Subject: Six-axis robot arm for arc welding

Hello,

We build welding equipment and sell it through dealers to small fabrication shops. They ask for a TIG robot that works at a table on either side. We would like a complete six-axis welding arm with torch, wire feeder and floor stand, about 300 a year. It is a mid-priced product and cost matters a good deal. We are general metalworkers: we cannot write off expensive tooling at this number, and we have no heat treatment of our own.

The arm must carry 6 kg at the tool flange and reach 1,405 mm from the waist axis to the wrist centre. The tables are 800 mm high, and the waist has to turn at least 150° each way. We need 150°/s on the three main axes, 300°/s on the three wrist axes, and ±0.1 mm repeatability. The wire feeder and its leads add 150 N.

The foot must fit our existing risers, with four M16 bolts on a 300 mm square. The tool flange follows ISO 9409-1-40-4-M6. The stand's feet must stay within 650 mm square, and everything together must weigh under 250 kg, for the hoists our dealers have.

The shops are dusty and full of spatter, so please design for IP54. Supply is single-phase 220 V, with 2.5 kW in work. The cabinet and the welder stand apart.

If the control fails at full speed, the three main axes must still halt at the ends of their travel. Welding current must never pass through the arm, and a torch that hits a clamp must halt it. Axis positions must survive weeks with the cabinet switched off.

Kind regards

The designer's answer:

**What the stretched arm weighs on the shoulder**

I take lower arm and forearm level, with the feeder on the arm and the load centred 150 mm in front of the flange. With estimated masses, the moment at the shoulder is 13 kg at 0.30 m, 18 at 0.65, 9 at 1.04, 3 at 1.25 and the 6 kg load at 1.48. That makes 37.6 kg m, or 369 N m. The feeder adds 150 N × 0.64 m = 96 N m, so the total is about 465 N m. Feeder and forearm lie above the elbow axis, so they move outward as the forearm tilts down. At about 30° the total reaches its worst, some 487 N m.

This figure settles the link material. A lower arm in iron would weigh about 34 kg instead of 13 and add some 62 N m. The total would be about 550 N m, too much for the drive below. The cast links beyond the shoulder are therefore aluminium.

**Sharing out 1,405 mm**

The shoulder axis stands 165 in front of the waist, and the lower arm is 590 long. The wrist centre lies 637 along a forearm raised 130 above the elbow axis, which is √(637² + 130²) = 650. The sum is 1,405. The two links are nearly equal so that the arm folds well. At the elbow's 83° limit the wrist centre is 208 from the shoulder axis. A split of 500 and 740 would leave about 300.

The stand is 500 high and puts the shoulder 915 above the floor. With the torch upright and its tip on an 800 table, the wrist is 291 above the shoulder and still reaches about 1,370 from the waist.

**One arm beside the shoulder, not a fork round it**

A forked lower arm would have two bearings. It would also have to straddle the 158 shoulder barrel and the 197 motor behind it, 355 in all, plus two cheeks. A single arm on the reducer's output is lighter and leaves the motor free. The price is twist, because the load hangs about 150 beside the arm's middle. Between its two recesses the arm is therefore a closed box with 11 mm walls, and the motor cables run inside it.

**Six drives**

Waist, shoulder and elbow get two-stage cycloidal reducers of 101 to 1, whose own angular-contact bearings carry the joint.

- Shoulder and waist: a 6 N m motor gives 606 N m before losses, and I count on 480. The shoulder's worst pose needs 487, just above that, so the arm can be lifted through it only for short spells, on the peak torque of 1,400. Holding it there asks at most 487 / 101 = 4.8 N m of the motor's 6, because friction in the reducer then helps. At 3,000 rpm the joint turns at 178°/s, and I set 175.
- Elbow: about 130 N m with the forearm level and 152 at the worst tilt, because the feeder stands high. The drive gives 190.
- Roll: a hollow strain wave unit, 50 to 1, behind a 30 to 48 tooth belt, gives 35 N m. A 6 kg load centred 150 in front of the flange asks 59 N × 0.254 m = 15 N m, and the bent wrist itself about 1 more.
- Bend: the same 16 N m against 17, so a full load must not sit much further out.
- Twist: 6 kg held 100 off the axis asks 5.9 N m against 11.

Every motor has a brake. The shoulder's 10 N m brake holds 1,010 N m at the joint.

**Where the wrist motors go**

Bend and twist motors at the elbow would need concentric shafts down the forearm. Placed across the wrist fork, the two 0.62 kg motors cost about 13 N m at the shoulder and leave the roll axis hollow. The bend belt drives a flat strain wave unit in one cheek. The twist belt drives a cross shaft on the bend axis, and a pair of mitre gears turns the corner. The twist motor therefore has to turn with the bend axis, and the controller must allow for that.

**Getting cables past a waist with a motor in its middle**

A hollow waist reducer would let the cables rise through the centre, but its motor would need an extra gear stage and a wider turntable. I keep the motor on the axis and roll the cables round it. Between pedestal and drum wall there are 49 mm at the floor, and the 23 and 16 mm trunks lie there side by side. They turn over in a loop of about 61 radius, and part of their upper run lies on a stainless tray. For the 9 mm motor leads that is under seven diameters, so leads rated for that radius must be chosen, and the life of this loop must be tested.

From the turntable a 31 mm conduit follows the lower arm to the elbow. Four wrist leads then pass a 16 mm sleeve in the roll axis. The 10 mm encoder plugs go first, since the second still fits beside the first one's 5 mm lead. The 15 mm power plugs would not fit beside a lead, so their shells are put on in the fork.

**Stopping a runaway axis**

I estimate 55 kN on the stops of waist and shoulder and 22 kN at the elbow, still to be tested. Each blow lands on a 36 × 30 polyurethane buffer. Less its screw holes, that is 55,000 / 980 = 56 MPa, and the buffer is replaced afterwards. The waist stop is a 42CrMo4 block sunk in the base. Its 20 × 36 upright bends at about 380 MPa at the fillet, before any notch effect. It comes from bar sold quenched and tempered, because the shop cannot harden. Shoulder and elbow use cast lugs, which meet curved ribs on the lower arm.

**Keeping the arc out of the arm**

The feeder could stand on the turntable and spare the shoulder 96 N m. Its liner would then have to flex across two more axes on the way to the torch. I put it above the elbow. Filler wire touches the weld pool, so the feeder's bracket stands on 20 mm insulators. At the tool, a 24 mm phenolic disc separates the torch side, and each screw that holds it to the flange lies under 11 mm of silicone. A bought collision sensor sits between disc and torch and opens the stop input.

**Castings for 300 a year**

Sand casting needs only patterns and core boxes, which suits this number, while permanent dies do not. The base is grey iron. The turntable is ductile iron, as it takes the shoulder's stop blows and its weight does not load the shoulder. The five links beyond it are A356, ordered from the foundry in the T6 state. The shapes mostly have 1.5 to 2° of draft and 3 mm of stock on machined faces. Hubs, rings and shafts are turned. Plates, boxes and brackets are laser-cut and bent where needed. The stand is welded from 60 mm square tube.

Motors, reducers, belts, pulleys, gears, bearings, seals, plugs, feeder, sensor and torch are bought.

**Building it and keeping it running**

1. Join base and turntable through the waist reducer, bolt them to the stand, and add the big motors.
2. Screw on the lower arm, then the elbow, which is built up on the bench.
3. Build forearm and wrist on the bench. The fork's screws are driven through the forearm's wide end. Both mitre gears are shimmed for backlash.
4. Thread the harness, close the covers, then grease and set the zeros, on five of the axes with a 5 mm pin and at the bend by two marks. Feeder, sensor and torch go on last.

Wrist and roll belts are tensioned by sliding the motor plates. The encoder batteries ride on a hatch in the connector box. They come out on a slack lead and are changed one at a time while connected.

**Check against the brief**

- 6 kg: the shoulder holds it in every pose, with estimated masses. Lifting through the worst one takes 487 N m against 480, so the motor's effective torque over a working cycle must be worked out and its heating tested. If that torque exceeds the rating, the shoulder needs a stronger motor. The bend carries the load at 16 N m against 17, if it sits no further out than assumed.
- Reach: met, 1,405 mm.
- Tables on both sides: met, ±165° at the waist against the 150° asked.
- Speeds: met by the drive ratings, 175, 175 and 185°/s, then 330, 360 and 600°/s, where 150 and 300 are asked.
- Repeatability: to be tested. One encoder step is under 0.001 mm at full reach, so play and wind-up in the reducers decide.
- Feeder load: 150 N is part of the same sum and shares that verdict.
- Foot and flange: met, both patterns as given.
- Feet: met, 584 mm square within 650. The connector box and its plugs overhang the stand at the rear.
- Mass: met by estimate, 207 kg against a limit of 250.
- 2.5 kW and IP54: to be tested. Gaskets, lip seals and a V-ring close the joints.
- Overrun: a stop on each main axis, to be tested. The cast lugs may yield locally at their corners, so they are inspected after a full-speed hit. The stress there has still to be worked out before release, and the lugs thickened if it is too high.
- Insulation and collision stop: provided, to be tested.
- Positions kept: provided by the battery card with its two cells, whose life is to be tested.
- Tooling and heat treatment: met, with sand patterns and core boxes instead of dies, and castings and bar bought already treated.
- Cost: not costed. Shimming the wrist gears takes handwork.

design.py (build123d, millimetres) builds the pieces and their assembly, and ends with product, the parts list, where each made piece names the folder of its shop programs. Its other words: bodies: what moves as one, the first standing still; joins: how the copies of a body hold; joints: a tree, each at 0 in the pose drawn; couples: gears, screws, belts and cables; cables: drawn only; order: each copy with the way it comes from, and how far; show: about six seconds of the product at work; stands: false if it is held, hung or bolted down; mounted: what a wall, door or bench holds; carries: the load of its use; yearly: how many are made in a year; spec: the ratings, loads, sizes and flows of such a product; drives: what moves each axis; tools: tool points with their payload; unit: two parts of one bought reducer or screw; tolerances: datums, sizes and fits that matter, by piece. Part 1 of 6:

FILE: design.py
"""Six-axis arc welding robot, 6 kg and 1,405 mm, with TIG torch and wire feeder, on its stand."""

import math
from bisect import bisect
from functools import cache
from itertools import accumulate
from typing import NamedTuple

from build123d import *


# ---------------------------------------------------------------- axes and pose
STAND_H = 500  # height of the stand
SHOULDER_X, SHOULDER_Z = 165, 415  # J2 from J1 and from the foot
ARM_L = 590  # J2 to J3
ROLL_Z = 130  # J3 to the forearm's axis
WRIST_X = 637  # along the forearm to the wrist centre
FLANGE_X = 104  # wrist centre to the tool face
WAIST_TURN, LEAN, DROP, BEND = 90, 20.5, 19, 69  # waist from mid-range, arm from upright, forearm below level, wrist from straight

AT_BASE = Pos(0, 0, STAND_H)
AT_ARM = AT_BASE * Pos(SHOULDER_X, 0, SHOULDER_Z) * Rot(0, LEAN, 0)
AT_ELBOW = AT_ARM * Pos(0, 0, ARM_L) * Rot(0, DROP - LEAN, 0)
AT_FOREARM = AT_ELBOW * Pos(0, 0, ROLL_Z)
AT_WRIST = AT_FOREARM * Pos(WRIST_X, 0, 0) * Rot(0, BEND, 0)

# ---------------------------------------------------------------- shop standards
STOCK = 3  # machining stock on castings
DRAFT = 2  # degrees
PLAY, SPIGOT_PLAY = 0.02, 0.04  # a shaft under its hub; an h7 spigot under its H7 seat, both at mid-tolerance
LEAD_IN, SEAL_LEAD_IN = 0.5, 1
EDGE_BREAK, SCREW_HOLE_RIM = 0.3, 80  # cut edges that a hand meets are broken so far, if they are longer than a screw hole's rim
GASKET_FREE, GASKET_T = 1.2, 1  # as cut, and squeezed
PITCH = {3: 0.5, 4: 0.7, 5: 0.8, 6: 1, 8: 1.25, 10: 1.5, 12: 1.75, 16: 2}
TAP_DRILL = {3: 2.5, 4: 3.3, 5: 4.2, 6: 5, 8: 6.8, 10: 8.5, 12: 10.2, 16: 14}
CLEAR = {3: 3.4, 4: 4.5, 5: 5.5, 6: 6.6, 8: 9, 10: 11, 12: 13.5, 16: 18}
CAP_HEAD = {3: (5.5, 2.5), 4: (7, 3), 5: (8.5, 4), 6: (10, 5), 8: (13, 6), 10: (16, 8), 12: (18, 10), 16: (24, 14)}  # ISO 4762: head, key
NUT = {3: (5.5, 2.4), 6: (10, 5.2), 16: (24, 14.8)}  # ISO 4032: across flats, height
LOCK_WASHER = {6: (6.5, 10.8, 1.8), 8: (8.7, 13.5, 2.5)}  # wedge-locking pair: bore, outside, height
HARD_WASHER = {8: (8.4, 15, 1.6), 12: (13, 20, 2)}  # ISO 7092, 300 HV
SEAL_WASHER, SEAL_WASHER_SET = (3, 7, 1), 0.8
BONDED_SEAL = {5: (5.7, 9, 1), 6: (6.7, 10, 1)}  # a steel ring with a nitrile lip
SUNK_HEAD = 2.24  # ISO 10642: across the head, in diameters
CLINCH_NUT = (5.4, 0.9, 7.9, 2)  # M4: shank, its length, body, its height
BEARING_GRIP = 0.008  # a ground seat over its bearing's bore
UP, DOWN, NEAR, FAR, FRONT, BACK = (0, 0, 1), (0, 0, -1), (0, -1, 0), (0, 1, 0), (1, 0, 0), (-1, 0, 0)
ON = (Align.CENTER, Align.CENTER, Align.MIN)
CENTRE = [(0, 0)]


def face(normal, x=0, y=0, z=0):
    """The plane through a point that looks along one of the six ways; its own x is the piece's x, or y on ends."""
    return Plane((x, y, z), x_dir=FAR if normal in (FRONT, BACK) else FRONT, z_dir=normal)


def polar(r, degrees):
    return r * math.cos(math.radians(degrees)), r * math.sin(math.radians(degrees))


def ring(pcd, count, start=None):
    """A screw circle; it straddles the axes unless a start angle is given."""
    return [polar(pcd / 2, (180 / count if start is None else start) + 360 * k / count) for k in range(count)]


def corners(w, h, x=0, y=0):
    return [(x + i * w / 2, y + j * h / 2) for i, j in ((1, 1), (-1, 1), (-1, -1), (1, -1))]


class Holes(NamedTuple):
    """Round features sunk into a face, from `over` above it to `depth` below.
    kind: through, sink (through, countersunk by its lead), tap (blind), tap through, ream (blind), spot (flat floor), bore (milled), seat (a fit, with a lead-in) or slot (from one place to the other)."""

    face: Plane
    at: list
    d: float
    depth: float
    kind: str = "through"
    over: float = 0
    lead: float = LEAD_IN


class Flat(NamedTuple):
    """A milled floor w x h with corners of radius r, centred on its face, cleared from `over` above it."""

    face: Plane
    w: float
    h: float
    r: float
    over: float = 2 * STOCK


class Servo(NamedTuple):
    """An AC servo motor with brake and encoder, to its data sheet."""

    side: float
    length: float
    flange: float
    pilot: float
    pilot_h: float
    pcd: float
    screw: int
    shaft: float
    shaft_l: float
    key: float


class Cycloid(NamedTuple):
    """A two-stage cycloidal reducer with its own angular-contact bearings; heights from the flange's seat toward the output."""

    od: float
    flange: float
    pcd: float
    screw: int
    body: float
    spigot: float
    front: float
    out_d: float
    out_z: float
    out_pcd: float
    out_screw: int
    dowel: float
    gear: float
    sleeve: float
    seal: float
    cord: float
    motor_z: float


class Belt(NamedTuple):
    """An HTD 3M stage: teeth of the belt and of both pulleys, belt width, hub length and centre distance."""

    teeth: int
    driver: int
    driven: int
    width: float
    hub: float
    span: float


class Stop(NamedTuple):
    """The hard stops of a joint about y: cast lugs with radial flanks and a buffer on each, which the ends of a curved rib on the lower arm meet.
    r: of the buffers' middles; at: the lugs' angles from upright, for the low and the high limit as the lower arm sees them; half: of the angle that a lug takes; tip: its y; reach: the y of the rib's crest."""

    r: float
    at: tuple
    half: float
    tip: float
    reach: float


# ---------------------------------------------------------------- bought drives
MOTOR_130 = Servo(130, 197, 12, 110, 5, 145, 8, 22, 55, 6)
MOTOR_80 = Servo(80, 160, 8, 70, 3, 90, 6, 19, 35, 6)
MOTOR_60 = Servo(60, 132, 7, 50, 3, 70, 4, 14, 30, 5)
MOTOR_40 = Servo(40, 92, 6, 30, 2.5, 46, 3, 8, 25, 3)
POWER_PLUG, ENCODER_PLUG = (-16, 80, 28, 88), (20, 178, 18, 70)  # on the 130 motors: across, along, thread, length
# Straight plugs: thread, across, length. Power has M12 shells and signals have M8, so that neither goes onto the other's socket
SMALL_POWER_PLUG, LINE_PLUG, SOCKET_STUB = (12, 15, 28), (8, 10, 20), 6
MOTOR_PLUGS, SOCKET_ROW = (SMALL_POWER_PLUG, LINE_PLUG), (8, -10)  # power and encoder, and where they stand across a small motor's back
SOCKET_BLOCK, SOCKET_PAD = (8, 36, 17), (18, 26, 18)  # on the back of the small motors, and on the side of the elbow's
SHAFT_FLAT = 0.5  # depth of a flat under a set screw
KEY_PROUD, KEY_PLAY = {2: 0.8, 3: 1.2, 5: 2, 6: 2.5}, 0.2  # DIN 6885: how far a key of this width stands above its shaft, and the room over it
KEY_W, KEY_L, KEY_CHAMFER = 2, 10, 0.2  # loose keys of the 8 mm shafts
BIG_RV = Cycloid(184, 18, 168, 8, 150, 26, 34, 126, 42, 92, 12, 10, 22, 40, 62, 3, 158)
SMALL_RV = Cycloid(134, 14, 123, 5, 110, 24, 28, 94, 36, 70, 8, 6, 18, 30, 47, 2.5, 115)
RV_SCREWS, RV_OUT_SCREWS, RV_PILOT = 16, 8, 4
SEAL_W = 7
# hollow strain wave unit, size 25
ROLL_OD, ROLL_FT, ROLL_PCD, ROLL_BODY, ROLL_DEPTH, ROLL_SCREWS = 115, 9, 102, 90, 27.5, 12
ROLL_OUT_D, ROLL_OUT_Z, ROLL_OUT_PCD = 76, 21, 57
ROLL_BORE, ROLL_SHAFT, ROLL_IN_D, ROLL_IN_Z, ROLL_IN_PCD = 29, 35, 42, 33.5, 35.5
# flat strain wave unit with input shaft, size 17; heights from the input face
FLAT_OD, FLAT_FT, FLAT_PCD, FLAT_BODY, FLAT_FRONT, FLAT_PILOT, FLAT_SCREWS = 74, 5, 66, 58, 27, 40, 8
FLAT_OUT_D, FLAT_OUT_Z, FLAT_OUT_PCD, FLAT_SHAFT = 46, 30, 34, 8
FLAT_CUP_Z, FLAT_PORT = 18, 10  # floor of the flexspline; the twist unit's tapped centre port, through which an anvil backs the input shaft while its bearing is pressed on
BELT_PITCH, BELT_BACK, BELT_LAND = 3, 0.8, 0.38
BELT_TOOTH = [(0.35, 1.15), (0.85, 0.55), (1, 0)]
ROLL_BELT = Belt(106, 30, 48, 9, 10, 100.13)
BEND_BELT = Belt(100, 30, 30, 6, 8, 105)
TWIST_BELT = Belt(140, 30, 30, 6, 8, 165)
PULLEY_FLANGE, PULLEY_ROOM = 1, 1.3
MITRE_TEETH, MITRE_MODULE, MITRE_FACE, MITRE_HUB, MITRE_BACK, MITRE_SCREW = 20, 1, 4.5, 16, 21, 16.5
# Each mitre gear backs onto a pack of DIN 988 shims, made up to 0.5 to 1.5 from the measured depth of its bearing, for 0.05 to 0.1 of backlash
GEAR_SHIM, GEAR_SPACER = (8, 14, 1), (8.1, 11, 2)
BEARINGS = {"608": (8, 22, 7), "6805": (25, 37, 7), "6806": (30, 42, 7)}
# An overrun at full speed and load puts about 55 kN on a hard stop at waist and shoulder, and 22 kN at the elbow. It lands flat on a polyurethane buffer, which is changed afterwards
BUFFER, BUFFER_PLATE, BUFFER_SCREWS = (36, 30, 12), 2, [(-10, 0), (10, 0)]  # along the radius, along the joint's axis, thick; the steel plate that it is bonded to
STOP_MARGIN, WAIST_MARGIN = 2, 1  # degrees from the controller's limit to the buffer
WAIST_RANGE, SHOULDER_RANGE, ELBOW_RANGE = (-165, 165), (-75, 135), (-170, 83)  # from mid-range, the upright arm and the square elbow
CONDUIT_D, CLAMP_H, CLAMP_FOOT = 31, 19.5, 7  # size 26: the ten leads fill half of its bore
CLAMP_PLATE, CLAMP_PLATE_T = (50, 62, 11), 6
CLAMP_ROW, CLAMP_SPAN = 26, 48  # from the plate's screws to the clamp's; across the conduit
BUNDLE_D, TORCH_LEAD_D = 30, 25  # the welder's bundle, and the torch lead in its sleeve
POWER_D, SIGNAL_D = 23, 16  # the trunks through the waist: loose leads in a braided sleeve
LARGE_LEAD_D, ELBOW_LEAD_D, SMALL_LEAD_D = 9, 8, 6.6  # screened power leads: four cores of 1.5, 1 and 0.5 mm2, and a pair for the brake
ENCODER_LEAD_D, THIN_LEAD_D = 5, 4  # three screened pairs; a single pair, or an earth wire
CLIP_W, CLIP_WALL, CLIP_LEG, CLIP_REACH = 15, 2.8, 2, 10  # their clips; the last is from the screw to what is held
LUG_T, LUG_END, LUG_WIRE = 1.7, 18, 2.8  # earth lug: palm, from the screw to the tube's mouth, height of the wire
PIN_IN, PIN_OUT = 12, 8  # a locating pin in its casting, and in the reducer
SMALL_PIN_D, SMALL_PIN_IN, SMALL_PIN_OUT = 4, 6, 4  # the same from the roll reducer outward
LONG_PIN_L, LONG_PIN_HOLE = 20, 4.1  # a plain pin through a reducer's flange and the ring that clamps it
ZERO_PIN_D = 5  # a gauge pin drops through two holes across a joint when its axis stands at zero
MARK_D, MARK_DEPTH = 3, 3  # at the bend, two such holes stand side by side


def reducer_seat(rv, motor, seat, motor_face):
    """The machining of a housing for a cycloidal reducer, and on its other side for the motor and its lip seal."""
    through = rv.spigot + 1 + STOCK  # the reducer's bore runs out in the grease room
    return dict(spigot=Holes(seat, CENTRE, rv.body, through, "seat", lead=SEAL_LEAD_IN), case=Holes(seat, ring(rv.pcd, RV_SCREWS), rv.screw, 2.5 * rv.screw, "tap"),
                pilot=Holes(motor_face, CENTRE, motor.pilot, motor.pilot_h + 1, "seat"), seal=Holes(motor_face.offset(-motor.pilot_h - 1), CENTRE, rv.seal, SEAL_W + 2, "seat", lead=SEAL_LEAD_IN),
                motor=Holes(motor_face, ring(motor.pcd, 4), motor.screw, 1.5 * motor.screw + 3, "tap"))


def buffer_taps(seat):
    return Holes(seat, BUFFER_SCREWS, 4, 8, "tap")


def about_joint(r, degrees, aside=0):
    """The (x, z) that lies r along a radius, so many degrees from upright, and `aside` square to it."""
    s, c = polar(1, degrees)[::-1]
    return r * s + aside * c, r * c - aside * s


def drawn(length):
    """What a pattern's side recedes over this length."""
    return length * math.tan(math.radians(DRAFT))


def stop_outline(stop, at, root):
    """The section of a stop's lug where its draft begins, at y = root."""
    grow = drawn(root - stop.tip)
    return [about_joint(stop.r + end * (BUFFER[0] / 2 + grow), at + side * stop.half, side * grow) for side, end in ((-1, -1), (-1, 1), (1, 1), (1, -1))]


def stop_flanks(stop, x=0, z=0):
    """The taps of both buffers, about a joint at x, z."""
    taps = []
    for at, side in zip(stop.at, (-1, 1)):
        flank = at + side * stop.half
        (u, w), along, out = about_joint(stop.r, flank, side * drawn(BUFFER[1] / 2)), about_joint(1, flank), about_joint(0, flank, side)
        taps.append(buffer_taps(Plane((x + u, stop.tip + BUFFER[1] / 2, z + w), x_dir=(along[0], 0, along[1]), z_dir=(out[0], -drawn(1), out[1]))))
    return taps


def pin_seat(seat, x, depth=SMALL_PIN_IN):
    return Holes(seat, [(x, 0)], SMALL_PIN_D, depth, "ream")


def zero_hole(at, depth, over=0):
    return Holes(at, CENTRE, ZERO_PIN_D, depth, "ream", over, 0)


def keyway(z):
    """In the +x side of an 8 mm shaft along z, about this height."""
    return Holes(face(FRONT, FLAT_SHAFT / 2), [(0, z + s * (KEY_L - KEY_W) / 2) for s in (-1, 1)], KEY_W, KEY_W - KEY_PROUD[KEY_W], "slot", 0.2)


def clamp_taps(seat):
    return Holes(seat, [(0, CLAMP_SPAN / 2), (0, -CLAMP_SPAN / 2)], 5, 10, "tap")


# ---------------------------------------------------------------- stand
STAND_W, STAND_TOP_T, TUBE, TUBE_WALL, TUBE_R = 500, 12, 60, 3, 4
LOW_RAIL_Z = 75
FOOT_W, FOOT_T, ANCHOR_D = 110, 8, 14
LEG_L, RAIL_L, LEG_AT = STAND_H - STAND_TOP_T - FOOT_T, STAND_W - 2 * TUBE, (STAND_W - TUBE) / 2
BOLT_SQUARE = 300
STAND_BOLTS = Holes(face(UP, z=STAND_TOP_T), corners(BOLT_SQUARE, BOLT_SQUARE), CLEAR[16], STAND_TOP_T)
STAND_DRAIN = Holes(STAND_BOLTS.face, CENTRE, 80, STAND_TOP_T, "bore")  # under the waist's grease outlet
EARTH_AT, STUD_FOOT = (205, 205), 1  # stud for the cell's earth lead

# ---------------------------------------------------------------- base
DRUM_R, DRUM_TOP_R, DRUM_H, DRUM_WALL = 136, 130, 200, 9
PAD_H, PAD_R, SKIRT_R = 20, 28, 146
TABLE_Z = 202  # underside of the turntable
PEDESTAL_Z = TABLE_Z - BIG_RV.out_z
TUNNEL_W, TUNNEL_Y, TUNNEL_H, TUNNEL_ROOM, TUNNEL_Z = 184, 170, 160, (128, 90), 69  # pad for the connector box
TUNNEL_BEVEL = 10  # cast on the pad's upright corners, so that milling leaves them blunt
BOX_W, BOX_H, BOX_D, BOX_T, BOX_R, BOX_EAR, BOX_Z = 136, 124, 110, 2, 2, 20, 76
# The waist's stop is a steel block, sunk in the tunnel's roof so that the casting takes the blow in compression; its upright is the first to yield
STOP_FOOT, STOP_UPRIGHT, STOP_ROOT, STOP_PLAY = (110, BUFFER[0], 16), (20, 53), 6.5, 0.2
STOP_SEAT = face(UP, 0, TUNNEL_Y - STOP_FOOT[1] / 2, 142)
STOP_SPOTS = Holes(face(UP, z=STOP_FOOT[2]), [(-42, 0), (42, 0)], 18, 6, "spot")
STOP_SCREWS = Holes(STOP_SPOTS.face.offset(-STOP_SPOTS.depth), STOP_SPOTS.at, CLEAR[10], STOP_FOOT[2] - STOP_SPOTS.depth)
STOP_FLANKS = [buffer_taps(face(way, way[0] * STOP_UPRIGHT[0] / 2, 0, STOP_UPRIGHT[1] - BUFFER[1] / 2)) for way in (BACK, FRONT)]
STOP_TAPS = STOP_FLANKS[1]._replace(depth=STOP_UPRIGHT[0], kind="tap through")
V_RING_R, V_RING_Z = 125, TABLE_Z - 8  # seat of a V-ring VL-250, whose lip bears on the turntable's sole
V_RING = [(-0.1, 0), (5, 0), (6.5, 5), (1.5, 5.5), (6.5, 8.3), (4.5, 8.3), (-0.1, 6)]  # drawn as fitted; its free bore is 225
BASE_SOLE = Holes(face(DOWN), CENTRE, 490, 0, "bore", 2 * STOCK)
BASE_RIM = Holes(face(UP, z=DRUM_H), CENTRE, 2 * DRUM_TOP_R + 6, 0, "bore", 2 * STOCK)
BASE_PEDESTAL = Holes(face(UP, z=PEDESTAL_Z + RV_PILOT), CENTRE, 152, 0, "bore", 2 * STOCK)
BASE_PILOT = Holes(BASE_PEDESTAL.face, CENTRE, BIG_RV.out_d, RV_PILOT, "seat")
BASE_SPOTS = Holes(face(DOWN, z=PEDESTAL_Z - 24), ring(BIG_RV.out_pcd, RV_OUT_SCREWS), 20, 0, "spot", 4)
BASE_SCREWS = Holes(face(UP, z=PEDESTAL_Z), BASE_SPOTS.at, CLEAR[12], 24)
BASE_DOWEL = Holes(BASE_SCREWS.face, ring(BIG_RV.out_pcd, 1, 0), BIG_RV.dowel, PIN_IN, "ream")
BASE_FEET = Holes(face(UP, z=PAD_H), STAND_BOLTS.at, CLEAR[16], PAD_H)
BASE_FEET_SPOTS = Holes(BASE_FEET.face, BASE_FEET.at, 34, 0, "spot", 8)
# Four bosses on the feet's ribs take DIN 580 M10 eye bolts, by which the arm is slung; their rings turn clear of rib and bolt
LIFT_BOSS_D, BASE_LIFT_SPOTS = 30, Holes(face(UP, z=34), ring(344, 4), 34, 0, "spot", 8)
BASE_LIFT_TAPS = Holes(BASE_LIFT_SPOTS.face, BASE_LIFT_SPOTS.at, 10, 20, "tap")
BASE_STOP_POCKET = Flat(STOP_SEAT.shift_origin(STOP_SEAT.origin + (0, 10, 0)), STOP_FOOT[0] + STOP_PLAY, STOP_FOOT[1] + 21, 8.5, 22)  # open to the rear
BASE_STOP_RELIEFS = Holes(STOP_SEAT, [(s * (STOP_FOOT[0] / 2 - 4), 3.5 - STOP_FOOT[1] / 2) for s in (1, -1)], 14, 0, "spot", BASE_STOP_POCKET.over)
BASE_STOP_TAPS = Holes(STOP_SEAT, STOP_SPOTS.at, 10, 18, "tap")
WAIST_ZERO_Z = 180
BASE_ZERO = zero_hole(face(NEAR, 0, -DRUM_TOP_R, WAIST_ZERO_Z), 4.5, 2)  # the stop dog's hole stands over it at mid-range
BASE_BOX_FACE = Flat(face(FAR, 0, TUNNEL_Y, BOX_Z), 210, 190, 10, 12)
BASE_BOX_TAPS = Holes(BASE_BOX_FACE.face, corners(BOX_W + BOX_EAR + 2, 90), 5, 12, "tap")
RIB_X, RIB_Y, RIB_W, RIB_TOP = 28, 84, 22, 124  # a bare rib on the pedestal, for the trunks' clips
BASE_EARTH = Holes(face(FAR, 0, TUNNEL_Y, 122), CENTRE, 6, 11, "tap")  # on the bare pad, inside the connector box
BASE_CLIP_TAPS = [Holes(face(FAR, RIB_X, RIB_Y, z), CENTRE, 6, 11, "tap") for z in (74, 58)]  # power, signal
LINER_T, LINER_Z, PEDESTAL_LINER_Z = 0.5, (20, 196), (20, 160)  # wear tape on the drum's wall and on the pedestal, where the trunks roll
# The trunks' moving run lies on a tray, which roofs the rib and the tunnel's mouth and fills the sector that the rolling loop never enters
TRAY_R, TRAY_SPAN, TRAY_Z, TRAY_T = (77, 117), (30, 140), 132, 4
TRAY_KNEE, TRAY_RAMP, TRAY_SLOPE = 6, 20, 30  # both ends are bent down, to lead the trunks on
LEDGE_R, LEDGE_SPAN, LEDGE_H = 94, (38, 132), 16
TRAY_SCREWS = Holes(face(UP, z=TRAY_T), [polar(86, a) for a in (46, 85, 124)], CLEAR[4], TRAY_T, "sink", lead=(SUNK_HEAD * 4 + 0.3 - CLEAR[4]) / 2)
BASE_TRAY_TAPS = Holes(face(UP, z=TRAY_Z), TRAY_SCREWS.at, 4, 10, "tap")
BOX_STUD_DEPTH, BOX_STUD_NUT = 45, 4  # the box's earth stud; its two nuts lock on each other, clear of the weld
SOCKET_CUT, SOCKET_SCREWS, SOCKET_AT = (82, 35), (103, 32), [(0, 26), (0, -26)]  # heavy-duty bulkhead housing, size 16B
HOOD_GLAND = (74, 60)
CARD, CARD_HOLES, CARD_LIFT, CARD_T = (100, 56), (90, 46), 10, 1.6  # encoder battery card
CELL_X, CELL_Y = -26, 17  # plus terminals of its two AA holders
CELL_PEGS = [(s * 23.25, y - s * 6) for s in (1, -1) for y in (CELL_Y, -CELL_Y)]
# The card rides on a hatch in the box's side and comes out with it on a slack lead, so that the cells are changed with the encoders connected. The box is wired through the same opening
HATCH, HATCH_OPENING, HATCH_SCREWS = (118, 94), (104, 62), [(x, y) for x in (-48, 0, 48) for y in (39, -39)]

# ---------------------------------------------------------------- turntable
RIM_R, RIM_TOP = 140, 222
MOTOR_SEAT_Z = TABLE_Z + BIG_RV.motor_z
BARREL_R, SHOULDER_Y = 104, -78
SHOULDER_MOTOR_Y = SHOULDER_Y + BIG_RV.motor_z
TABLE_ROWS = [(210, -128, 128, -128, 128, 2, 0), (232, -122, 133, -122, 122, 2.1, 0), (262, -104, 158, -102, 102, 2.4, 0), (300, -94, 192, -84, 84, 3, 0),
              (335, -89, 215, -77, 77, 4.2, 0), (356, -86, 222, -74, 74, 5, 0)]
TABLE_ROOM = [(230, -80, 108, -100, 100, 2.1, 0), (262, -80, 136, -88, 88, 2.4, 0), (295, -78, 140, -73, 73, 2.8, 0), (318, -76, 106, -65, 65, 3.2, 0),
              (338, -74, 76, -61, 61, 3.4, 0)]
CHEEK, CHEEK_Y, MOTOR_WELL = [(-48, 330), (110, 330), (110, 446), (72, 446), (-48, 346)], (-77, -68), 67
DOG = [(120, 206), (135, 206), (135, 163), (170, 163), (170, 232), (150, 246), (120, 246)]
DOG_W, DOG_SOLE = 80, Flat(face(DOWN, 152, 0, 165), 60, 60, 1)
DOG_FLANK_Z = 196  # up to here the dog is a wedge, whose flanks meet the buffers flat
SHOULDER_STOP = Stop(126, (169, 234), 8.5, SHOULDER_Y - 34, SHOULDER_Y - 5)  # one lug under the barrel, and one on the cheek
SHOULDER_BUFFERS = stop_flanks(SHOULDER_STOP, SHOULDER_X, SHOULDER_Z)
SHOULDER_ZERO = polar(97, -38)[::-1]  # from the shoulder's axis, with the arm upright
MAST_AT, REAR_PAD = (-52, SHOULDER_MOTOR_Y + 8, 328), (-100, 0, 312)
RISER_R, RISER_AT = 106, (141, 159)  # where the power and the signal trunk rise
TABLE_SOLE = Holes(face(DOWN, z=TABLE_Z), CENTRE, 2 * DRUM_TOP_R + 6, 0, "bore", 2 * STOCK)
TABLE_HARNESS = Holes(TABLE_SOLE.face, [polar(RISER_R, -a) for a in RISER_AT[::-1]], 28, 70, "slot")  # passes the sockets' modules
HARNESS_MOUTH = Holes(TABLE_SOLE.face.offset(-26), [polar(RISER_R + 7, -a) for a in (RISER_AT[1] + 1, RISER_AT[0] - 1)], 25, 33, "slot", 0)  # opens the slot where the trunks bend out
GROMMET_HOLES = [(*polar(RISER_R, -a), d) for a, d in zip(RISER_AT, (POWER_D, SIGNAL_D))]
DOG_ZERO = zero_hole(face(FRONT, DOG[3][0], 0, WAIST_ZERO_Z), DOG[3][0] - DOG[2][0] + 0.5, 1)
TABLE_ZERO = zero_hole(face(NEAR, SHOULDER_X + SHOULDER_ZERO[0], SHOULDER_Y, SHOULDER_Z + SHOULDER_ZERO[1]), 8)
TABLE_MOTOR_FACE = Flat(face(UP, -7, 5, MOTOR_SEAT_Z), 146, 142, 10.5, STOCK)
SHOULDER_FACE = Holes(face(NEAR, SHOULDER_X, SHOULDER_Y, SHOULDER_Z), CENTRE, 2 * BARREL_R, 0, "bore", 2 * STOCK)
SHOULDER_MOTOR_FACE = Holes(face(FAR, SHOULDER_X, SHOULDER_MOTOR_Y, SHOULDER_Z), CENTRE, 2 * BARREL_R + 4, 0, "bore", 2 * STOCK)
SHOULDER_PLUGS = Holes(SHOULDER_MOTOR_FACE.face, ring(156, 2), 10, 24, "tap through")
LEVEL_FLAT = Flat(face(UP, SHOULDER_X, 0, SHOULDER_Z + BARREL_R - 2), 70, 190, 1)  # takes a spirit level when the stand is set up
MAST_FACE = Flat(face(FAR, *MAST_AT), 80, 44, 10.5)
MAST_TAPS = Holes(MAST_FACE.face, [(-16, 0), (16, 0)], 8, 14, "tap")
REAR_FACE = Flat(face(BACK, *REAR_PAD), 110, 76, 10.5, 8)
REAR_CLAMP = Plane((REAR_PAD[0], -14, REAR_PAD[2]), x_dir=NEAR, z_dir=BACK)
WAIST_PLUGS = Holes(REAR_FACE.face, [(14, 16), (14, -16)], 10, 26, "tap through")  # to fill and to vent; the old grease leaves through the reducer, by the plug in its carrier
TABLE_EARTH = Holes(REAR_FACE.face, [(14, 0)], 6, 11, "tap")
CLIP_SPOT, CLIP_TURN = Holes(face(NEAR, -62, SHOULDER_Y, 304), CENTRE, 28, 0, "spot", 2 * STOCK), 145  # seat of the bundle's clip
CLIP_TAP = Holes(CLIP_SPOT.face, CENTRE, 6, 12, "tap")
WAIST_SEAT = reducer_seat(BIG_RV, MOTOR_130, TABLE_SOLE.face, face(UP, z=MOTOR_SEAT_Z))
SHOULDER_SEAT = reducer_seat(BIG_RV, MOTOR_130, SHOULDER_FACE.face, SHOULDER_MOTOR_FACE.face)
MAST = [(-28, -14), (28, -14), (28, 14), (0, 22), (-30, 78), (-144, 192), (-170, 166), (-62, 58), (-28, 8)]  # about its screws
MAST_T, BLOCK, BLOCK_AT, BLOCK_TILT = 8, (66, 36, 30), (-136, 158), 135
BLOCK_SCREWS = Holes(face(UP, z=BLOCK[2]), [(-14, 12.5), (14, -12.5)], CLEAR[5], BLOCK[2])
BLOCK_BORE = Holes(face(FRONT, BLOCK[0] / 2, 0, BLOCK[2] / 2), CENTRE, 13, BLOCK[0])  # the wire conduit slides through it
BLOCK_TAP = Holes(BLOCK_BORE.face, CENTRE, 16, 11, "tap")
BLOCK_PLACE = Pos(*BLOCK_AT, MAST_T) * Rot(0, 0, BLOCK_TILT)
MAST_BLOCK_TAPS = Holes(Plane(BLOCK_PLACE), BLOCK_SCREWS.at, 5, MAST_T, "tap through")

# ---------------------------------------------------------------- lower arm
ARM_MID = -152  # parting plane
ARM_ROWS = [(z, x0, x1, y0, y1, (5, 6), ARM_MID) for z, x0, x1, y0, y1 in [
    (-92, -92, 92, -200, -118), (20, -93, 89, -200, -118), (60, -94, 76, -200, -118), (105, -95, 54, -200, -118), (150, -96, 35, -199, -115), (200, -97, 19, -198, -108),
    (260, -98, 8, -197, -103), (340, -98, 5, -195, -102), (410, -96, 9, -193, -103), (470, -92, 21, -191, -106), (520, -86, 43, -189, -108), (565, -79, 68, -187, -108),
    (664, -75, 73, -186, -108)]]
ARM_ENDS = dict(start=(92, "z"), end=(74, "z"))
ARM_WALL, ARM_HOLLOW = 11, (128, 470)
SHOULDER_OUT_Y, ELBOW_Y = SHOULDER_Y - BIG_RV.out_z, -70
ELBOW_OUT_Y = ELBOW_Y - SMALL_RV.out_z
SHOULDER_RECESS = ((0, 0), 69, (-28, 95), 44, -158)  # two round ends and the floor
ELBOW_RECESS = ((0, ARM_L), 55, (-39, 492), 39, -140)
ARM_PADS, ARM_PAD = [(-43, -201, 205), (-46, -196, 406)], (68, 32)
ELBOW_STOP = Stop(90, (62, 62), 11, ELBOW_Y - 34, ELBOW_Y - 7)  # one lug for both limits
ELBOW_ZERO_R = 80  # under the elbow's axis, with the elbow square
CAP_T = 2
ARM_RIBS = [(SHOULDER_STOP, (-SHOULDER_RANGE[1], -SHOULDER_RANGE[0]), 0), (ELBOW_STOP, ELBOW_RANGE, ARM_L)]  # stop, its limits as the arm sees them, height of the joint
ARM_ZEROS = [zero_hole(face(NEAR, SHOULDER_ZERO[0], SHOULDER_RECESS[4], SHOULDER_ZERO[1]), 43, 4),  # the elbow's runs through the rib, and is opened out behind its last 20
             Holes(face(NEAR, 0, ELBOW_RECESS[4], ARM_L - ELBOW_ZERO_R), CENTRE, CLEAR[6], 42, over=4), zero_hole(face(FAR, 0, ELBOW_STOP.reach, ARM_L - ELBOW_ZERO_R), 22, 1)]


def arm_joint(rv, z, out_y, floor, web, well, cap):
    """The machining at one end of the lower arm: toward the reducer, in the recess, and between them the way to the reducer's grease outlet."""
    boss, seat, screws = face(FAR, 0, out_y + RV_PILOT, z), face(NEAR, 0, floor, z), ring(rv.out_pcd, RV_OUT_SCREWS)
    return dict(boss=Holes(boss, CENTRE, rv.out_d + 32, 0, "bore", 2 * STOCK), pilot=Holes(boss, CENTRE, rv.out_d, RV_PILOT, "seat"),
                screws=Holes(face(FAR, 0, out_y, z), screws, CLEAR[rv.out_screw], web), dowel=Holes(face(FAR, 0, out_y, z), ring(rv.out_pcd, 1, 0), rv.dowel, PIN_IN, "ream"),
                floor=Holes(seat, CENTRE, cap + 2, 0, "bore", STOCK), well=Holes(seat, CENTRE, well, out_y - web - floor, "bore"),
                cap=Holes(seat, ring((well + cap) / 2, 4), 4, 8, "tap"), outlet=Holes(face(FAR, 0, out_y, z), CENTRE, 20, web))


SHOULDER_CAP_D, ELBOW_CAP_D = 132, 104
ARM_SHOULDER = arm_joint(BIG_RV, 0, SHOULDER_OUT_Y, SHOULDER_RECESS[4], 22, 113, SHOULDER_CAP_D)
ARM_ELBOW = arm_joint(SMALL_RV, ARM_L, ELBOW_OUT_Y, ELBOW_RECESS[4], 20, 86, ELBOW_CAP_D)
CLAMP_SUNK = 5  # lets the conduit pass under the lip of the shoulder's recess
ARM_CLAMPS = [Plane((-27, SHOULDER_RECESS[4] + CLAMP_SUNK, 112), x_dir=DOWN, z_dir=NEAR), Plane((-37, ELBOW_RECESS[4], 484), x_dir=UP, z_dir=NEAR)]
ARM_CLAMP_FACES = [Flat(c.shift_origin(c.from_local_coords((CLAMP_PLATE[0] / 2 - 10 - run_out / 2, 0))), CLAMP_PLATE[0] + 1 + run_out, CLAMP_PLATE[1] + 1, 10.5, STOCK + sunk)
                   for c, sunk, run_out in zip(ARM_CLAMPS, (CLAMP_SUNK, 0), (8, 0))]
ARM_PAD_FACES = [Flat(face(NEAR, *p), ARM_PAD[0] + 12, ARM_PAD[1] + 12, 10.5) for p in ARM_PADS]
ARM_PAD_TAPS = [Holes(f.face, [(-21, 0), (21, 0)], 8, 18, "tap through") for f in ARM_PAD_FACES]

# ---------------------------------------------------------------- elbow
ELBOW_R, ELBOW_MOTOR_Y = 75, ELBOW_Y + SMALL_RV.motor_z
REAR_X, NOSE_X, NOSE_R = 32, 135, 66
ROLL_BARREL = [(0, REAR_X - 8), (58, REAR_X - 8), (62, 60), (NOSE_R - 1, 110), (NOSE_R, NOSE_X + 2), (0, NOSE_X + 6)]
ROLL_ROOM = [(0, 10), (16.5, 10), (16.5, 48), (44, 48), (50, 58), (53, 100), (42, 110), (42, 160), (0, 160)]
NECK_ROWS = [(-42, 8, 52, -40, 40, 3, 0), (-10, 0, 76, -48, 48, 3.5, 0), (30, 10, 102, -50, 50, 4, 0), (70, 33, 126, -50, 50, 4, 0), (118, 36, 130, -48, 48, 4, 0)]
NECK_ROOM = [(22, 72, 84, -30, 30, 3, 0), (45, 56, 100, -38, 38, 3.5, 0), (70, 50, 108, -39, 39, 3.5, 0), (104, 56, 102, -36, 36, 3.5, 0)]
EAR_R, EAR_END, EAR_T = 53, 112, 16  # carries the roll motor
FEEDER_PAD_Z = 199
ELBOW_FACE = Holes(face(NEAR, y=ELBOW_Y), CENTRE, SMALL_RV.od + 2, 0, "bore", 2 * STOCK)
ELBOW_MOTOR_FACE = Holes(face(FAR, y=ELBOW_MOTOR_Y), CENTRE, 2 * ELBOW_R, 0, "bore", 10)
ELBOW_PLUGS = Holes(ELBOW_MOTOR_FACE.face, ring(104, 2), 10, 20, "tap through")
ELBOW_EARTH = Holes(ELBOW_MOTOR_FACE.face, [(56, 0)], 6, 11, "tap")
ELBOW_BUFFERS = stop_flanks(ELBOW_STOP)
STOP_BOSS_R, STOP_BOSS_H = 19, 44  # solid under the stop's lug
ELBOW_ZERO = zero_hole(face(NEAR, 0, ELBOW_Y - STOCK, -ELBOW_ZERO_R), 10, 1)
ACCESSORY_SPOT = Holes(face(NEAR, 96, -65, 150), CENTRE, 22, 0, "spot", 4)  # a spare fixing on the roll barrel, closed by its screw
ACCESSORY_TAP = Holes(ACCESSORY_SPOT.face, CENTRE, 8, 19, "tap through")  # opens into the dry room
ELBOW_CLAMPS = [face(NEAR, 116, -58, 66), face(FAR, 96, 54, 42)]
ELBOW_CLAMP_FACES = [Flat(c.shift_origin(c.origin + (5, 0, 0)), 34, CLAMP_PLATE[1] + 12, 10.5) for c in ELBOW_CLAMPS]
ELBOW_SEAT = reducer_seat(SMALL_RV, MOTOR_80, ELBOW_FACE.face, ELBOW_MOTOR_FACE.face)
ELBOW_REAR = Flat(face(BACK, REAR_X, 55, ROLL_Z + 10), 290, 2 * EAR_R + 20, 1, 10)
REAR_WEB, REAR_WEB_Y = (22, 30, 3, REAR_X + 3, ELBOW_R - 8), (-25, ELBOW_MOTOR_Y + STOCK)  # joins the two barrels under the rear face
EAR_RUN_OUT = 63  # beside the elbow's barrel the rear face runs out over the ear's lower edge
EAR_EDGE = Holes(face(BACK, REAR_X, 0, ROLL_Z - EAR_R), [(REAR_WEB_Y[1] + 1 + EAR_RUN_OUT / 2, 0), (EAR_END + 2 * EAR_R, 0)], EAR_RUN_OUT, 0, "slot", ELBOW_REAR.over)
ROLL_MOTOR_AT = face(BACK, REAR_X, ROLL_BELT.span, ROLL_Z)
ROLL_WINDOW = Flat(ROLL_MOTOR_AT.offset(-22), MOTOR_60.side + 4, MOTOR_60.side + 4, 6.5, 22)
# The rear bearing floats in a plain bore, which is bored from the nose in line with the reducer's seat; the reducer alone locates the shaft along its axis
ROLL_BEARING, ROLL_BEARING_IN = Holes(face(BACK, REAR_X, 0, ROLL_Z), CENTRE, BEARINGS["6805"][1], ROLL_ROOM[2][1] - REAR_X, "seat"), 9
ROLL_PLATE, MOTOR_PLATE_T, SLOT_L = (72, 88), 4, 3
ROLL_PLATE_TAPS = Holes(ROLL_MOTOR_AT, [(-10, 38.5), (10, 38.5), (0, -38.5)], 4, 9.5, "tap")
COVER_R, COVER_WALL = 52, 4
REAR_COVER_H, REAR_COVER_SCREWS = 36, [(-44, 0), (50, 44), (50, -44), (EAR_END + 44, 0)]
REAR_COVER_TAPS = Holes(ROLL_BEARING.face, REAR_COVER_SCREWS, 4, 9.5, "tap")
NOSE_FACE = Holes(face(FRONT, NOSE_X, 0, ROLL_Z), CENTRE, 2 * NOSE_R + 6, 0, "bore", 2 * STOCK)
NOSE_BORE = Holes(NOSE_FACE.face, CENTRE, ROLL_BODY, ROLL_DEPTH + 1.5, "seat")
NOSE_TAPS = Holes(NOSE_FACE.face, ring(ROLL_PCD, ROLL_SCREWS), 4, 14, "tap")
NOSE_PIN = pin_seat(NOSE_FACE.face, -ROLL_PCD / 2)
FEEDER_PAD = Flat(face(UP, 84, 0, FEEDER_PAD_Z), 110, 110, 10.5)
FEEDER_PAD_TAPS = Holes(FEEDER_PAD.face, corners(46, 60), 8, 15, "tap")

# Turned pieces: outlines of (radius, height) or (radius, height, chamfer) about their own z
HUB_X, FOREARM_X, FORK_X = NOSE_X + ROLL_OUT_Z, 172, 402
HUB_R, HUB_PILOT, HUB_PCD, HUB_WEB = 63, 100, 116, 7
RING_H, RING_RELIEF = 24, 0.5  # the skirt stands clear, so that the ring bears on the reducer's flange alone
NOSE_RING = [(ROLL_OD / 2 + 0.3, RING_RELIEF, LEAD_IN), (NOSE_R, RING_RELIEF, 1), (NOSE_R - 1, RING_H, 2), (ROLL_BODY / 2 + 0.05, RING_H, LEAD_IN), (ROLL_BODY / 2 + 0.05, ROLL_FT, LEAD_IN),
             (ROLL_OD / 2 + 0.3, ROLL_FT)]
RING_SPOTS = Holes(face(UP, z=RING_H), NOSE_TAPS.at, 8, 6, "spot")
RING_SCREWS = Holes(face(UP, z=RING_H - RING_SPOTS.depth), NOSE_TAPS.at, CLEAR[4], RING_H - RING_SPOTS.depth - ROLL_FT)
RING_PIN = Holes(RING_SPOTS.face, NOSE_PIN.at, LONG_PIN_HOLE, RING_H - ROLL_FT)
RING_ZERO = zero_hole(face(UP, HUB_PCD / 2, 0, RING_H), 6)  # on the far side, in line with holes in hub and forearm
HUB_H = FOREARM_X - HUB_X
FOREARM_HUB = [(ROLL_OUT_D / 2, -2, LEAD_IN), (43, -2, LEAD_IN), (43, 4), (HUB_R, 4, 1), (HUB_R, HUB_H, 1), (HUB_PILOT / 2 - SPIGOT_PLAY / 2, HUB_H), (HUB_PILOT / 2 - SPIGOT_PLAY / 2, HUB_H + 3, LEAD_IN),
               (40, HUB_H + 3, LEAD_IN), (40, HUB_WEB), (20, HUB_WEB, LEAD_IN), (20, 0, LEAD_IN), (ROLL_OUT_D / 2, 0)]
HUB_SCREWS = Holes(face(UP, z=HUB_WEB), ring(ROLL_OUT_PCD, ROLL_SCREWS), CLEAR[4], HUB_WEB)
HUB_TAPS = Holes(face(UP, z=HUB_H), ring(HUB_PCD, 12), 5, HUB_H - 4, "tap through")
HUB_ZERO = zero_hole(face(UP, HUB_PCD / 2, 0, HUB_H), HUB_H - 3)
HUB_PINS = [pin_seat(face(DOWN), -ROLL_OUT_PCD / 2), pin_seat(HUB_TAPS.face, -HUB_PCD / 2)]  # to the reducer, and to the forearm
ROLL_IN_X = NOSE_X - ROLL_IN_Z
ROLL_SEAT, ROLL_SHAFT_L = ROLL_IN_X - REAR_X - ROLL_BEARING_IN, ROLL_IN_X - 4
ROLL_JOURNALS = [(BEARINGS["6805"][0] + BEARING_GRIP, ROLL_SEAT, ROLL_SEAT + 8), (BEARINGS["6805"][0] - BEARING_GRIP, ROLL_SEAT + 8, ROLL_SHAFT_L)]  # bearing, pulley: diameter, from, to


def roll_shaft_outline(stock=0):
    (seat, z0, z1), (end, _, z2) = ROLL_JOURNALS
    return [(ROLL_IN_D / 2 - stock, -2, 0.3 + stock), (24, -2, LEAD_IN), (24, 5, LEAD_IN), (14, 5), (14, z0, 0.3), (seat / 2 + stock, z0), (seat / 2 + stock, z1), (end / 2 + stock, z1 + 1),
            (end / 2 + stock, z2, LEAD_IN + stock), (SLEEVE_D / 2 + 1, z2, 0.3), (SLEEVE_D / 2 + 1, 0, LEAD_IN), (ROLL_IN_D / 2 - stock, 0)]


ROLL_SHAFT_SCREWS = Holes(face(UP, z=5), ring(ROLL_IN_PCD, 6), CLEAR[3], 5)
# The encoder leads go through the sleeve first, with their plugs on. The power leads follow with their crimped contacts bare, and get their shells in the fork
SLEEVE_D, SLEEVE_BORE, SLEEVE_L, SLEEVE_FLANGE, SLEEVE_FLANGE_R = 19, 16, 165, 4, 21
SLEEVE_MOUTH, SLEEVE_HEAD = 22, 16  # takes the grommet
CABLE_SLEEVE = [(SLEEVE_BORE / 2, -SLEEVE_L, LEAD_IN), (SLEEVE_D / 2 - 0.05, -SLEEVE_L, LEAD_IN), (SLEEVE_D / 2 - 0.05, 0), (SLEEVE_FLANGE_R, 0, LEAD_IN), (SLEEVE_FLANGE_R, SLEEVE_FLANGE, LEAD_IN),
                (SLEEVE_MOUTH / 2 + 2.5, SLEEVE_FLANGE), (SLEEVE_MOUTH / 2 + 2.5, SLEEVE_HEAD, LEAD_IN), (SLEEVE_MOUTH / 2, SLEEVE_HEAD, LEAD_IN), (SLEEVE_MOUTH / 2, SLEEVE_FLANGE), (SLEEVE_BORE / 2, 1)]
SLEEVE_LEADS = [(*polar(r, a), d) for r, a, d in ((4.4, 45, SMALL_LEAD_D), (6.2, -45, ENCODER_LEAD_D), (4.4, 225, SMALL_LEAD_D), (6.2, 135, ENCODER_LEAD_D))]  # in the grommet: bend, then twist
SLEEVE_SCREWS = Holes(face(UP, z=SLEEVE_FLANGE), ring(35, 3, 0), CLEAR[3], SLEEVE_FLANGE)

# ---------------------------------------------------------------- forearm and wrist
FOREARM_L, FORK_R, FORK_PILOT, FORK_PCD, FORK_BORE, FOREARM_FLANGE = FORK_X - FOREARM_X, 40, 32, 42, 26, 10
FOREARM_CURVE = [(53, 14), (51, 43), (42.5, 120), (36, 185), (37, 208), (FORK_R + 2, 228)]
FOREARM_BORE = [(46, 14), (44, 43), (35.5, 120), (29, 185), (27, FOREARM_L - FOREARM_FLANGE - 2)]
PEG_Z = 50
FOREARM_SCREWS = Holes(face(UP, z=FOREARM_FLANGE), HUB_TAPS.at, CLEAR[5], FOREARM_FLANGE)
FOREARM_ZERO = zero_hole(face(DOWN, HUB_PCD / 2), FOREARM_FLANGE + 0.5)
FORK_SCREWS = Holes(face(DOWN, z=FOREARM_L - FOREARM_FLANGE), ring(FORK_PCD, 8), CLEAR[5], FOREARM_FLANGE)  # inside, driven through the wide end
FORK_PIN_R = 32
FOREARM_PINS = [pin_seat(at, x, SMALL_PIN_OUT + 0.5) for at, x in ((face(DOWN), -HUB_PCD / 2), (face(UP, z=FOREARM_L), -FORK_PIN_R))]
FORK_SIDE, FORK_GAP, OVAL_R, OVAL_START = 53, 41, 41, 474
FORK_NECK = [(418, -44, 44, -43, 43, 2.1, 0), (445, -48, 48, -42, 42, 2.8, 0), (478, -50, 50, -40, 40, 3.6, 0)]
FORK_ROOM = [(448, -22), (460, -35), (540, -35), (556, -20), (556, 20), (540, 35), (460, 35), (448, 22)]
FORK_WINDOW, FORK_WINDOW_X = (106, MOTOR_40.side + 4), 502
FORK_MOUTH = [(540, -50), (700, -50), (700, 50), (540, 50), (573, 10), (573, -10)]
WRIST_PLATE, PLATE_Y = (44, 64), 47
BEND_MOTOR_AT, TWIST_MOTOR_AT = face(NEAR, WRIST_X - BEND_BELT.span, -PLATE_Y), face(FAR, WRIST_X - TWIST_BELT.span, PLATE_Y)
SIDE_COVER_H, SIDE_COVER_SCREWS = 25, [(441 - WRIST_X, 0), (-44, 33), (-44, -33)]
WRIST_PLATE_SLOTS = [(-7, 27), (7, 27), (0, -27)]


def fork_side(way, motor):
    """The machining of one side of the fork."""
    side, seat = face(way, WRIST_X, way[1] * FORK_SIDE), face(way, WRIST_X, way[1] * (FORK_SIDE - FLAT_FT))
    return dict(face=Flat(side.shift_origin(side.origin + (-80, 0, 0)), 270, 104, 10.5), recess=Holes(side, CENTRE, FLAT_OD + 0.6, FLAT_FT, "bore"),
                bore=Holes(seat, CENTRE, FLAT_BODY, FORK_SIDE - FLAT_FT - FORK_GAP, "seat"), taps=Holes(seat, ring(FLAT_PCD, FLAT_SCREWS), 3, FORK_SIDE - FLAT_FT - FORK_GAP, "tap through"),
                plate=Flat(motor, WRIST_PLATE[0] + 5, WRIST_PLATE[1] + 2, 12, FORK_SIDE - PLATE_Y), plate_taps=Holes(motor, WRIST_PLATE_SLOTS, 4, 10, "tap through"),
                cover_taps=Holes(side, SIDE_COVER_SCREWS[1:], 4, FORK_SIDE - FORK_GAP, "tap through"), end_tap=Holes(side, SIDE_COVER_SCREWS[:1], 4, 10, "tap"))


FORK_NEAR, FORK_FAR = fork_side(NEAR, BEND_MOTOR_AT), fork_side(FAR, TWIST_MOTOR_AT)
FORK_FACE = Holes(face(BACK, FORK_X), CENTRE, 2 * FORK_R + 8, 0, "bore", 2 * STOCK)
FORK_SEAT = Holes(FORK_FACE.face, CENTRE, FORK_PILOT, 4, "seat")
FORK_TAPS = Holes(FORK_FACE.face, FORK_SCREWS.at, 5, 12, "tap")

FORK_PIN = pin_seat(FORK_FACE.face, -FORK_PIN_R)
FORK_MARK = Holes(face(UP, WRIST_X, FORK_GAP + 3.5, OVAL_R + 1), CENTRE, MARK_D, MARK_DEPTH, over=1)
BODY_R, BODY_SIDE, BODY_BACK, BODY_FRONT, BODY_BARREL = 37.5, 38.5, -44, 48, 40
BEND_OUT_Y = FLAT_OUT_Z - FORK_SIDE
BODY_NEAR, BODY_FAR = (Holes(face(way, y=way[1] * BODY_SIDE), CENTRE, 2 * BODY_BARREL + 6, 0, "bore", 2 * STOCK) for way in (NEAR, FAR))
BODY_POCKET = Holes(BODY_NEAR.face, CENTRE, FLAT_BODY + 2, BODY_SIDE + BEND_OUT_Y - 2, "bore")
BODY_PILOT = Holes(face(NEAR, y=BEND_OUT_Y - 2), CENTRE, FLAT_OUT_D, 2, "seat")
BODY_SCREWS = Holes(face(NEAR, y=BEND_OUT_Y), ring(FLAT_OUT_PCD, FLAT_SCREWS), CLEAR[3], 7)
BODY_PIN = pin_seat(BODY_SCREWS.face, -FLAT_OUT_PCD / 2)
BODY_MARK = Holes(face(UP, 0, BODY_SIDE - 3, BODY_BARREL), CENTRE, MARK_D, MARK_DEPTH, over=1)
BODY_BEARING = Holes(BODY_FAR.face, CENTRE, BEARINGS["6806"][1], BEARINGS["6806"][2] + SEAL_W + 1.5, "seat")  # the support bearing, and outside it a lip seal
BODY_ROOM = Holes(BODY_FAR.face, CENTRE, 40.4, BODY_SIDE - BEND_OUT_Y - BODY_SCREWS.depth, "bore")
BODY_END = Holes(face(FRONT, BODY_FRONT), CENTRE, 2 * BODY_R + 6, 0, "bore", 2 * STOCK)
BODY_END_PILOT = Holes(BODY_END.face, CENTRE, FLAT_PILOT, 1.5, "seat")
BODY_END_BORE = Holes(face(FRONT, BODY_FRONT - 1.5), CENTRE, BEARINGS["608"][1] + PLAY, 31, "seat")
BODY_END_TAPS = Holes(BODY_END.face, ring(FLAT_PCD, FLAT_SCREWS), 3, 8, "tap")
BODY_END_PIN = pin_seat(BODY_END.face, -FLAT_PCD / 2, 8)
BODY_REAR = Holes(face(BACK, BODY_BACK), CENTRE, 2 * BODY_R + 6, 0, "bore", 2 * STOCK)
BODY_REAR_SEAT = Holes(BODY_REAR.face, CENTRE, 36, 8, "seat", lead=SEAL_LEAD_IN)
BODY_REAR_TAPS = Holes(BODY_REAR.face, ring(52, 4), 3, 7, "tap")
WRIST_CAP = [(0, -7), (17.95, -7, LEAD_IN), (17.95, 0), (36, 0, LEAD_IN), (36, 5, 2.5), (0, 5)]
CAP_O_RING, CAP_GROOVE = (32, 2), (32.8, -5, 2.7)  # bore and cord; the groove's diameter, height and width
WRIST_CAP_PORT = Holes(face(UP, z=5), CENTRE, 10, 12, "tap through")  # to grease the mitre gears
WRIST_CAP_SPOTS = Holes(face(UP, z=5), BODY_REAR_TAPS.at, 6, 3, "spot")
WRIST_CAP_SCREWS = Holes(face(UP, z=2), BODY_REAR_TAPS.at, CLEAR[3], 2)
CIRCLIP_GROOVE = (23, -30.2, 1.1)  # DIN 472 22 x 1: diameter, height, width
# The hub slides in the support bearing, so that the bend reducer alone locates the wrist along its axis
SUPPORT_JOURNAL = BEARINGS["6806"][0] - 0.01
SUPPORT_HUB = [(11, -32, 0.3), (SUPPORT_JOURNAL / 2, -32, SEAL_LEAD_IN), (SUPPORT_JOURNAL / 2, -13), (16.5, -13, 0.3), (16.5, -12), (FLAT_BODY / 2 - SPIGOT_PLAY / 2, -12, LEAD_IN),
               (FLAT_BODY / 2 - SPIGOT_PLAY / 2, -FLAT_FT), (FLAT_OD / 2, -FLAT_FT, LEAD_IN), (FLAT_OD / 2, 0, LEAD_IN), (9.5, 0, 0.3), (9.5, -2), (11, -2)]
SUPPORT_SCREWS = Holes(face(UP), ring(FLAT_PCD, FLAT_SCREWS), CLEAR[3], FLAT_FT)
PULLEY_Y = FORK_SIDE + 1.7  # hub ends of the wrist pulleys
CROSS_ENDS, CROSS_COLLAR = (8, 71), (31, 44)
CROSS_JOURNALS = [(FLAT_SHAFT + grip * BEARING_GRIP, z0, z1) for grip, z0, z1 in (
    (-1, CROSS_ENDS[0], CROSS_COLLAR[0] - 8), (1, CROSS_COLLAR[0] - 8, CROSS_COLLAR[0]), (1, CROSS_COLLAR[1], CROSS_COLLAR[1] + 8), (-1, CROSS_COLLAR[1] + 8, CROSS_ENDS[1]))]  # gear, bearings, pulley
GEAR_KEY, PULLEY_KEY = MITRE_BACK - KEY_L / 2 - 1, PULLEY_Y + KEY_L / 2 + 1  # middles of the keys, from the wrist centre
CROSS_KEYWAYS = [keyway(GEAR_KEY), keyway(PULLEY_KEY)]


def cross_shaft_outline(stock=0):
    (end, z0, z1), (seat, _, z2), (_, z3, z4), (_, _, z5) = CROSS_JOURNALS
    end, seat = end / 2 + stock, seat / 2 + stock
    return [(0, z0), (end, z0, LEAD_IN + stock), (end, z1 - 1), (seat, z1), (seat, z2), (5.5, z2, 0.3), (5.5, z3, 0.3), (seat, z3), (seat, z4), (end, z4 + 1), (end, z5, LEAD_IN + stock), (0, z5)]


NOSE_L, NOSE_TAPER = 50, 42
WRIST_NOSE = [(FLAT_OD / 2 + 0.2, 0.2, 0.3), (39, 0.2, 0.3), (39, NOSE_TAPER), (32, NOSE_L, LEAD_IN), (25.5, NOSE_L, LEAD_IN), (25.5, FLAT_FRONT + 0.5, 0.3), (FLAT_BODY / 2 + 0.05, FLAT_FRONT + 0.5),
              (FLAT_BODY / 2 + 0.05, FLAT_FT, LEAD_IN), (FLAT_OD / 2 + 0.2, FLAT_FT)]
NOSE_SPOTS = Holes(face(UP, z=33), BODY_END_TAPS.at, 6, 0, "spot", NOSE_L - 33)
NOSE_SCREWS = Holes(NOSE_SPOTS.face, BODY_END_TAPS.at, CLEAR[3], 33 - FLAT_FT)
TWIST_ZERO_Z = 38
WRIST_NOSE_PIN = Holes(face(DOWN, z=FLAT_FT), BODY_END_PIN.at, LONG_PIN_HOLE, LONG_PIN_L - BODY_END_PIN.depth - FLAT_FT)
NOSE_ZERO = zero_hole(face(FRONT, 39, 0, TWIST_ZERO_Z), 14.5, 1)  # on the far side
# Tool flange: ISO 9409-1-40-4-M6
TOOL_H, TOOL_D, TOOL_RECESS, TOOL_PCD = FLANGE_X - BODY_FRONT - FLAT_OUT_Z, 50, 25, 40
TOOL_FLANGE = [(FLAT_OUT_D / 2, -2, 0.3), (TOOL_D / 2, -2, 0.3), (TOOL_D / 2, TOOL_H, LEAD_IN), (TOOL_RECESS / 2, TOOL_H, LEAD_IN), (TOOL_RECESS / 2, TOOL_H - 6), (9, TOOL_H - 6, LEAD_IN),
               (9, 0, LEAD_IN), (FLAT_OUT_D / 2, 0)]
TOOL_SPOTS = Holes(face(UP, z=TOOL_H), BODY_SCREWS.at, 6, TOOL_H - 15, "spot")
TOOL_SCREWS = Holes(face(UP, z=15), BODY_SCREWS.at, CLEAR[3], 15)
TOOL_TAPS = Holes(TOOL_SPOTS.face, ring(TOOL_PCD, 4), 6, 11, "tap")
TOOL_PIN = Holes(TOOL_SPOTS.face, ring(TOOL_PCD, 1, 90), 6, 7, "ream")
TOOL_CLOCK = pin_seat(face(DOWN), -FLAT_OUT_PCD / 2)
TOOL_ZERO = zero_hole(face(FRONT, TOOL_D / 2, 0, TWIST_ZERO_Z - FLAT_OUT_Z), 5, 1)

# ---------------------------------------------------------------- torch and feeder
DISC_H, SENSOR_FLANGE, SENSOR_PCD, SENSOR_D, SENSOR_L, STEM_D = 24, 66, 58, 50, 70, 20
DISC_PLAY = 0.06
INSULATING_DISC = [(0, -4), ((TOOL_RECESS - DISC_PLAY) / 2, -4, LEAD_IN), ((TOOL_RECESS - DISC_PLAY) / 2, 0), (SENSOR_FLANGE / 2, 0, 1), (SENSOR_FLANGE / 2, DISC_H, LEAD_IN), (0, DISC_H)]
# The disc's screws lie deep under insulating plugs, and the sensor's threads are blind: 11 mm of surface or 7 mm of laminate at least part the torch side from the arm
DISC_SPOTS, DISC_PLUG_D, DISC_PLUG_H = Holes(face(UP, z=DISC_H), TOOL_TAPS.at, 13, DISC_H - 5, "spot"), 13.5, 11
DISC_SCREWS = Holes(face(UP, z=DISC_H - DISC_SPOTS.depth), TOOL_TAPS.at, CLEAR[6], DISC_H - DISC_SPOTS.depth)
DISC_TAPS = Holes(DISC_SPOTS.face, ring(SENSOR_PCD, 4, 0), 4, 12.5, "tap")
DISC_PIN = Holes(face(DOWN), [(x, -y) for x, y in TOOL_PIN.at], 6, 7.2, "ream")
TORCH_AT, TORCH_D, TORCH_INLET, SLIT = 105, 27, (37, 142), 2
SENSOR_SOCKET, TORCH_KNOB = Plane(Rot(0, 0, -30) * face(FAR, 0, SENSOR_D / 2, 26).location), face(BACK, z=127)
TORCH_ARM_X, TORCH_BAR, TORCH_BLOCK_H, EYE_W, BLOCK_W = 212, (12, 32, 20), 42, 34, 40  # the bar: from, to, width
GUIDE_CLAMP_X, GUIDE_CLAMP_H, GUIDE_AT = 259, 20, (-30, -35)
EYE_END, BLOCK_ENDS = (-26, 17), (TORCH_AT - 18, TORCH_AT + 32)
GUIDE_JAW, GUIDE_EAR = (18, 30), (GUIDE_AT[0] - 8, GUIDE_AT[1] - 8)  # the corners beyond the pinch screw and beyond the guide
GUIDE_CLAMP = [GUIDE_JAW, (-GUIDE_JAW[0], GUIDE_JAW[1]), (-GUIDE_JAW[0], 2), (GUIDE_EAR[0], -24), GUIDE_EAR, (-18, GUIDE_EAR[1]), (GUIDE_JAW[0], -12)]


def pinch(near, far, at):
    """Counterbore, clearance hole and thread for M5 screws across a slit at x = 0; at: (y, z)."""
    at = [(y, -z) for y, z in at]
    return [Holes(face(BACK, near), at, 10, -near - 11, "spot"), Holes(face(BACK, -11), at, CLEAR[5], 11, "spot"), Holes(face(BACK, SLIT / 2), at, 5, far - SLIT / 2, "tap through")]


EYE_PINCH = pinch(-EYE_W / 2, EYE_W / 2, [(-18, 22)])
BLOCK_PINCH = pinch(-BLOCK_W / 2, BLOCK_W / 2, [(TORCH_AT + 22, 10), (TORCH_AT + 22, 32)])
GUIDE_PINCH = pinch(-GUIDE_JAW[0], GUIDE_JAW[0], [(21.5, GUIDE_CLAMP_H / 2)])
STEM_BORE = Holes(face(UP, z=TORCH_BAR[1]), CENTRE, STEM_D, TORCH_BAR[1] - TORCH_BAR[0], "seat")
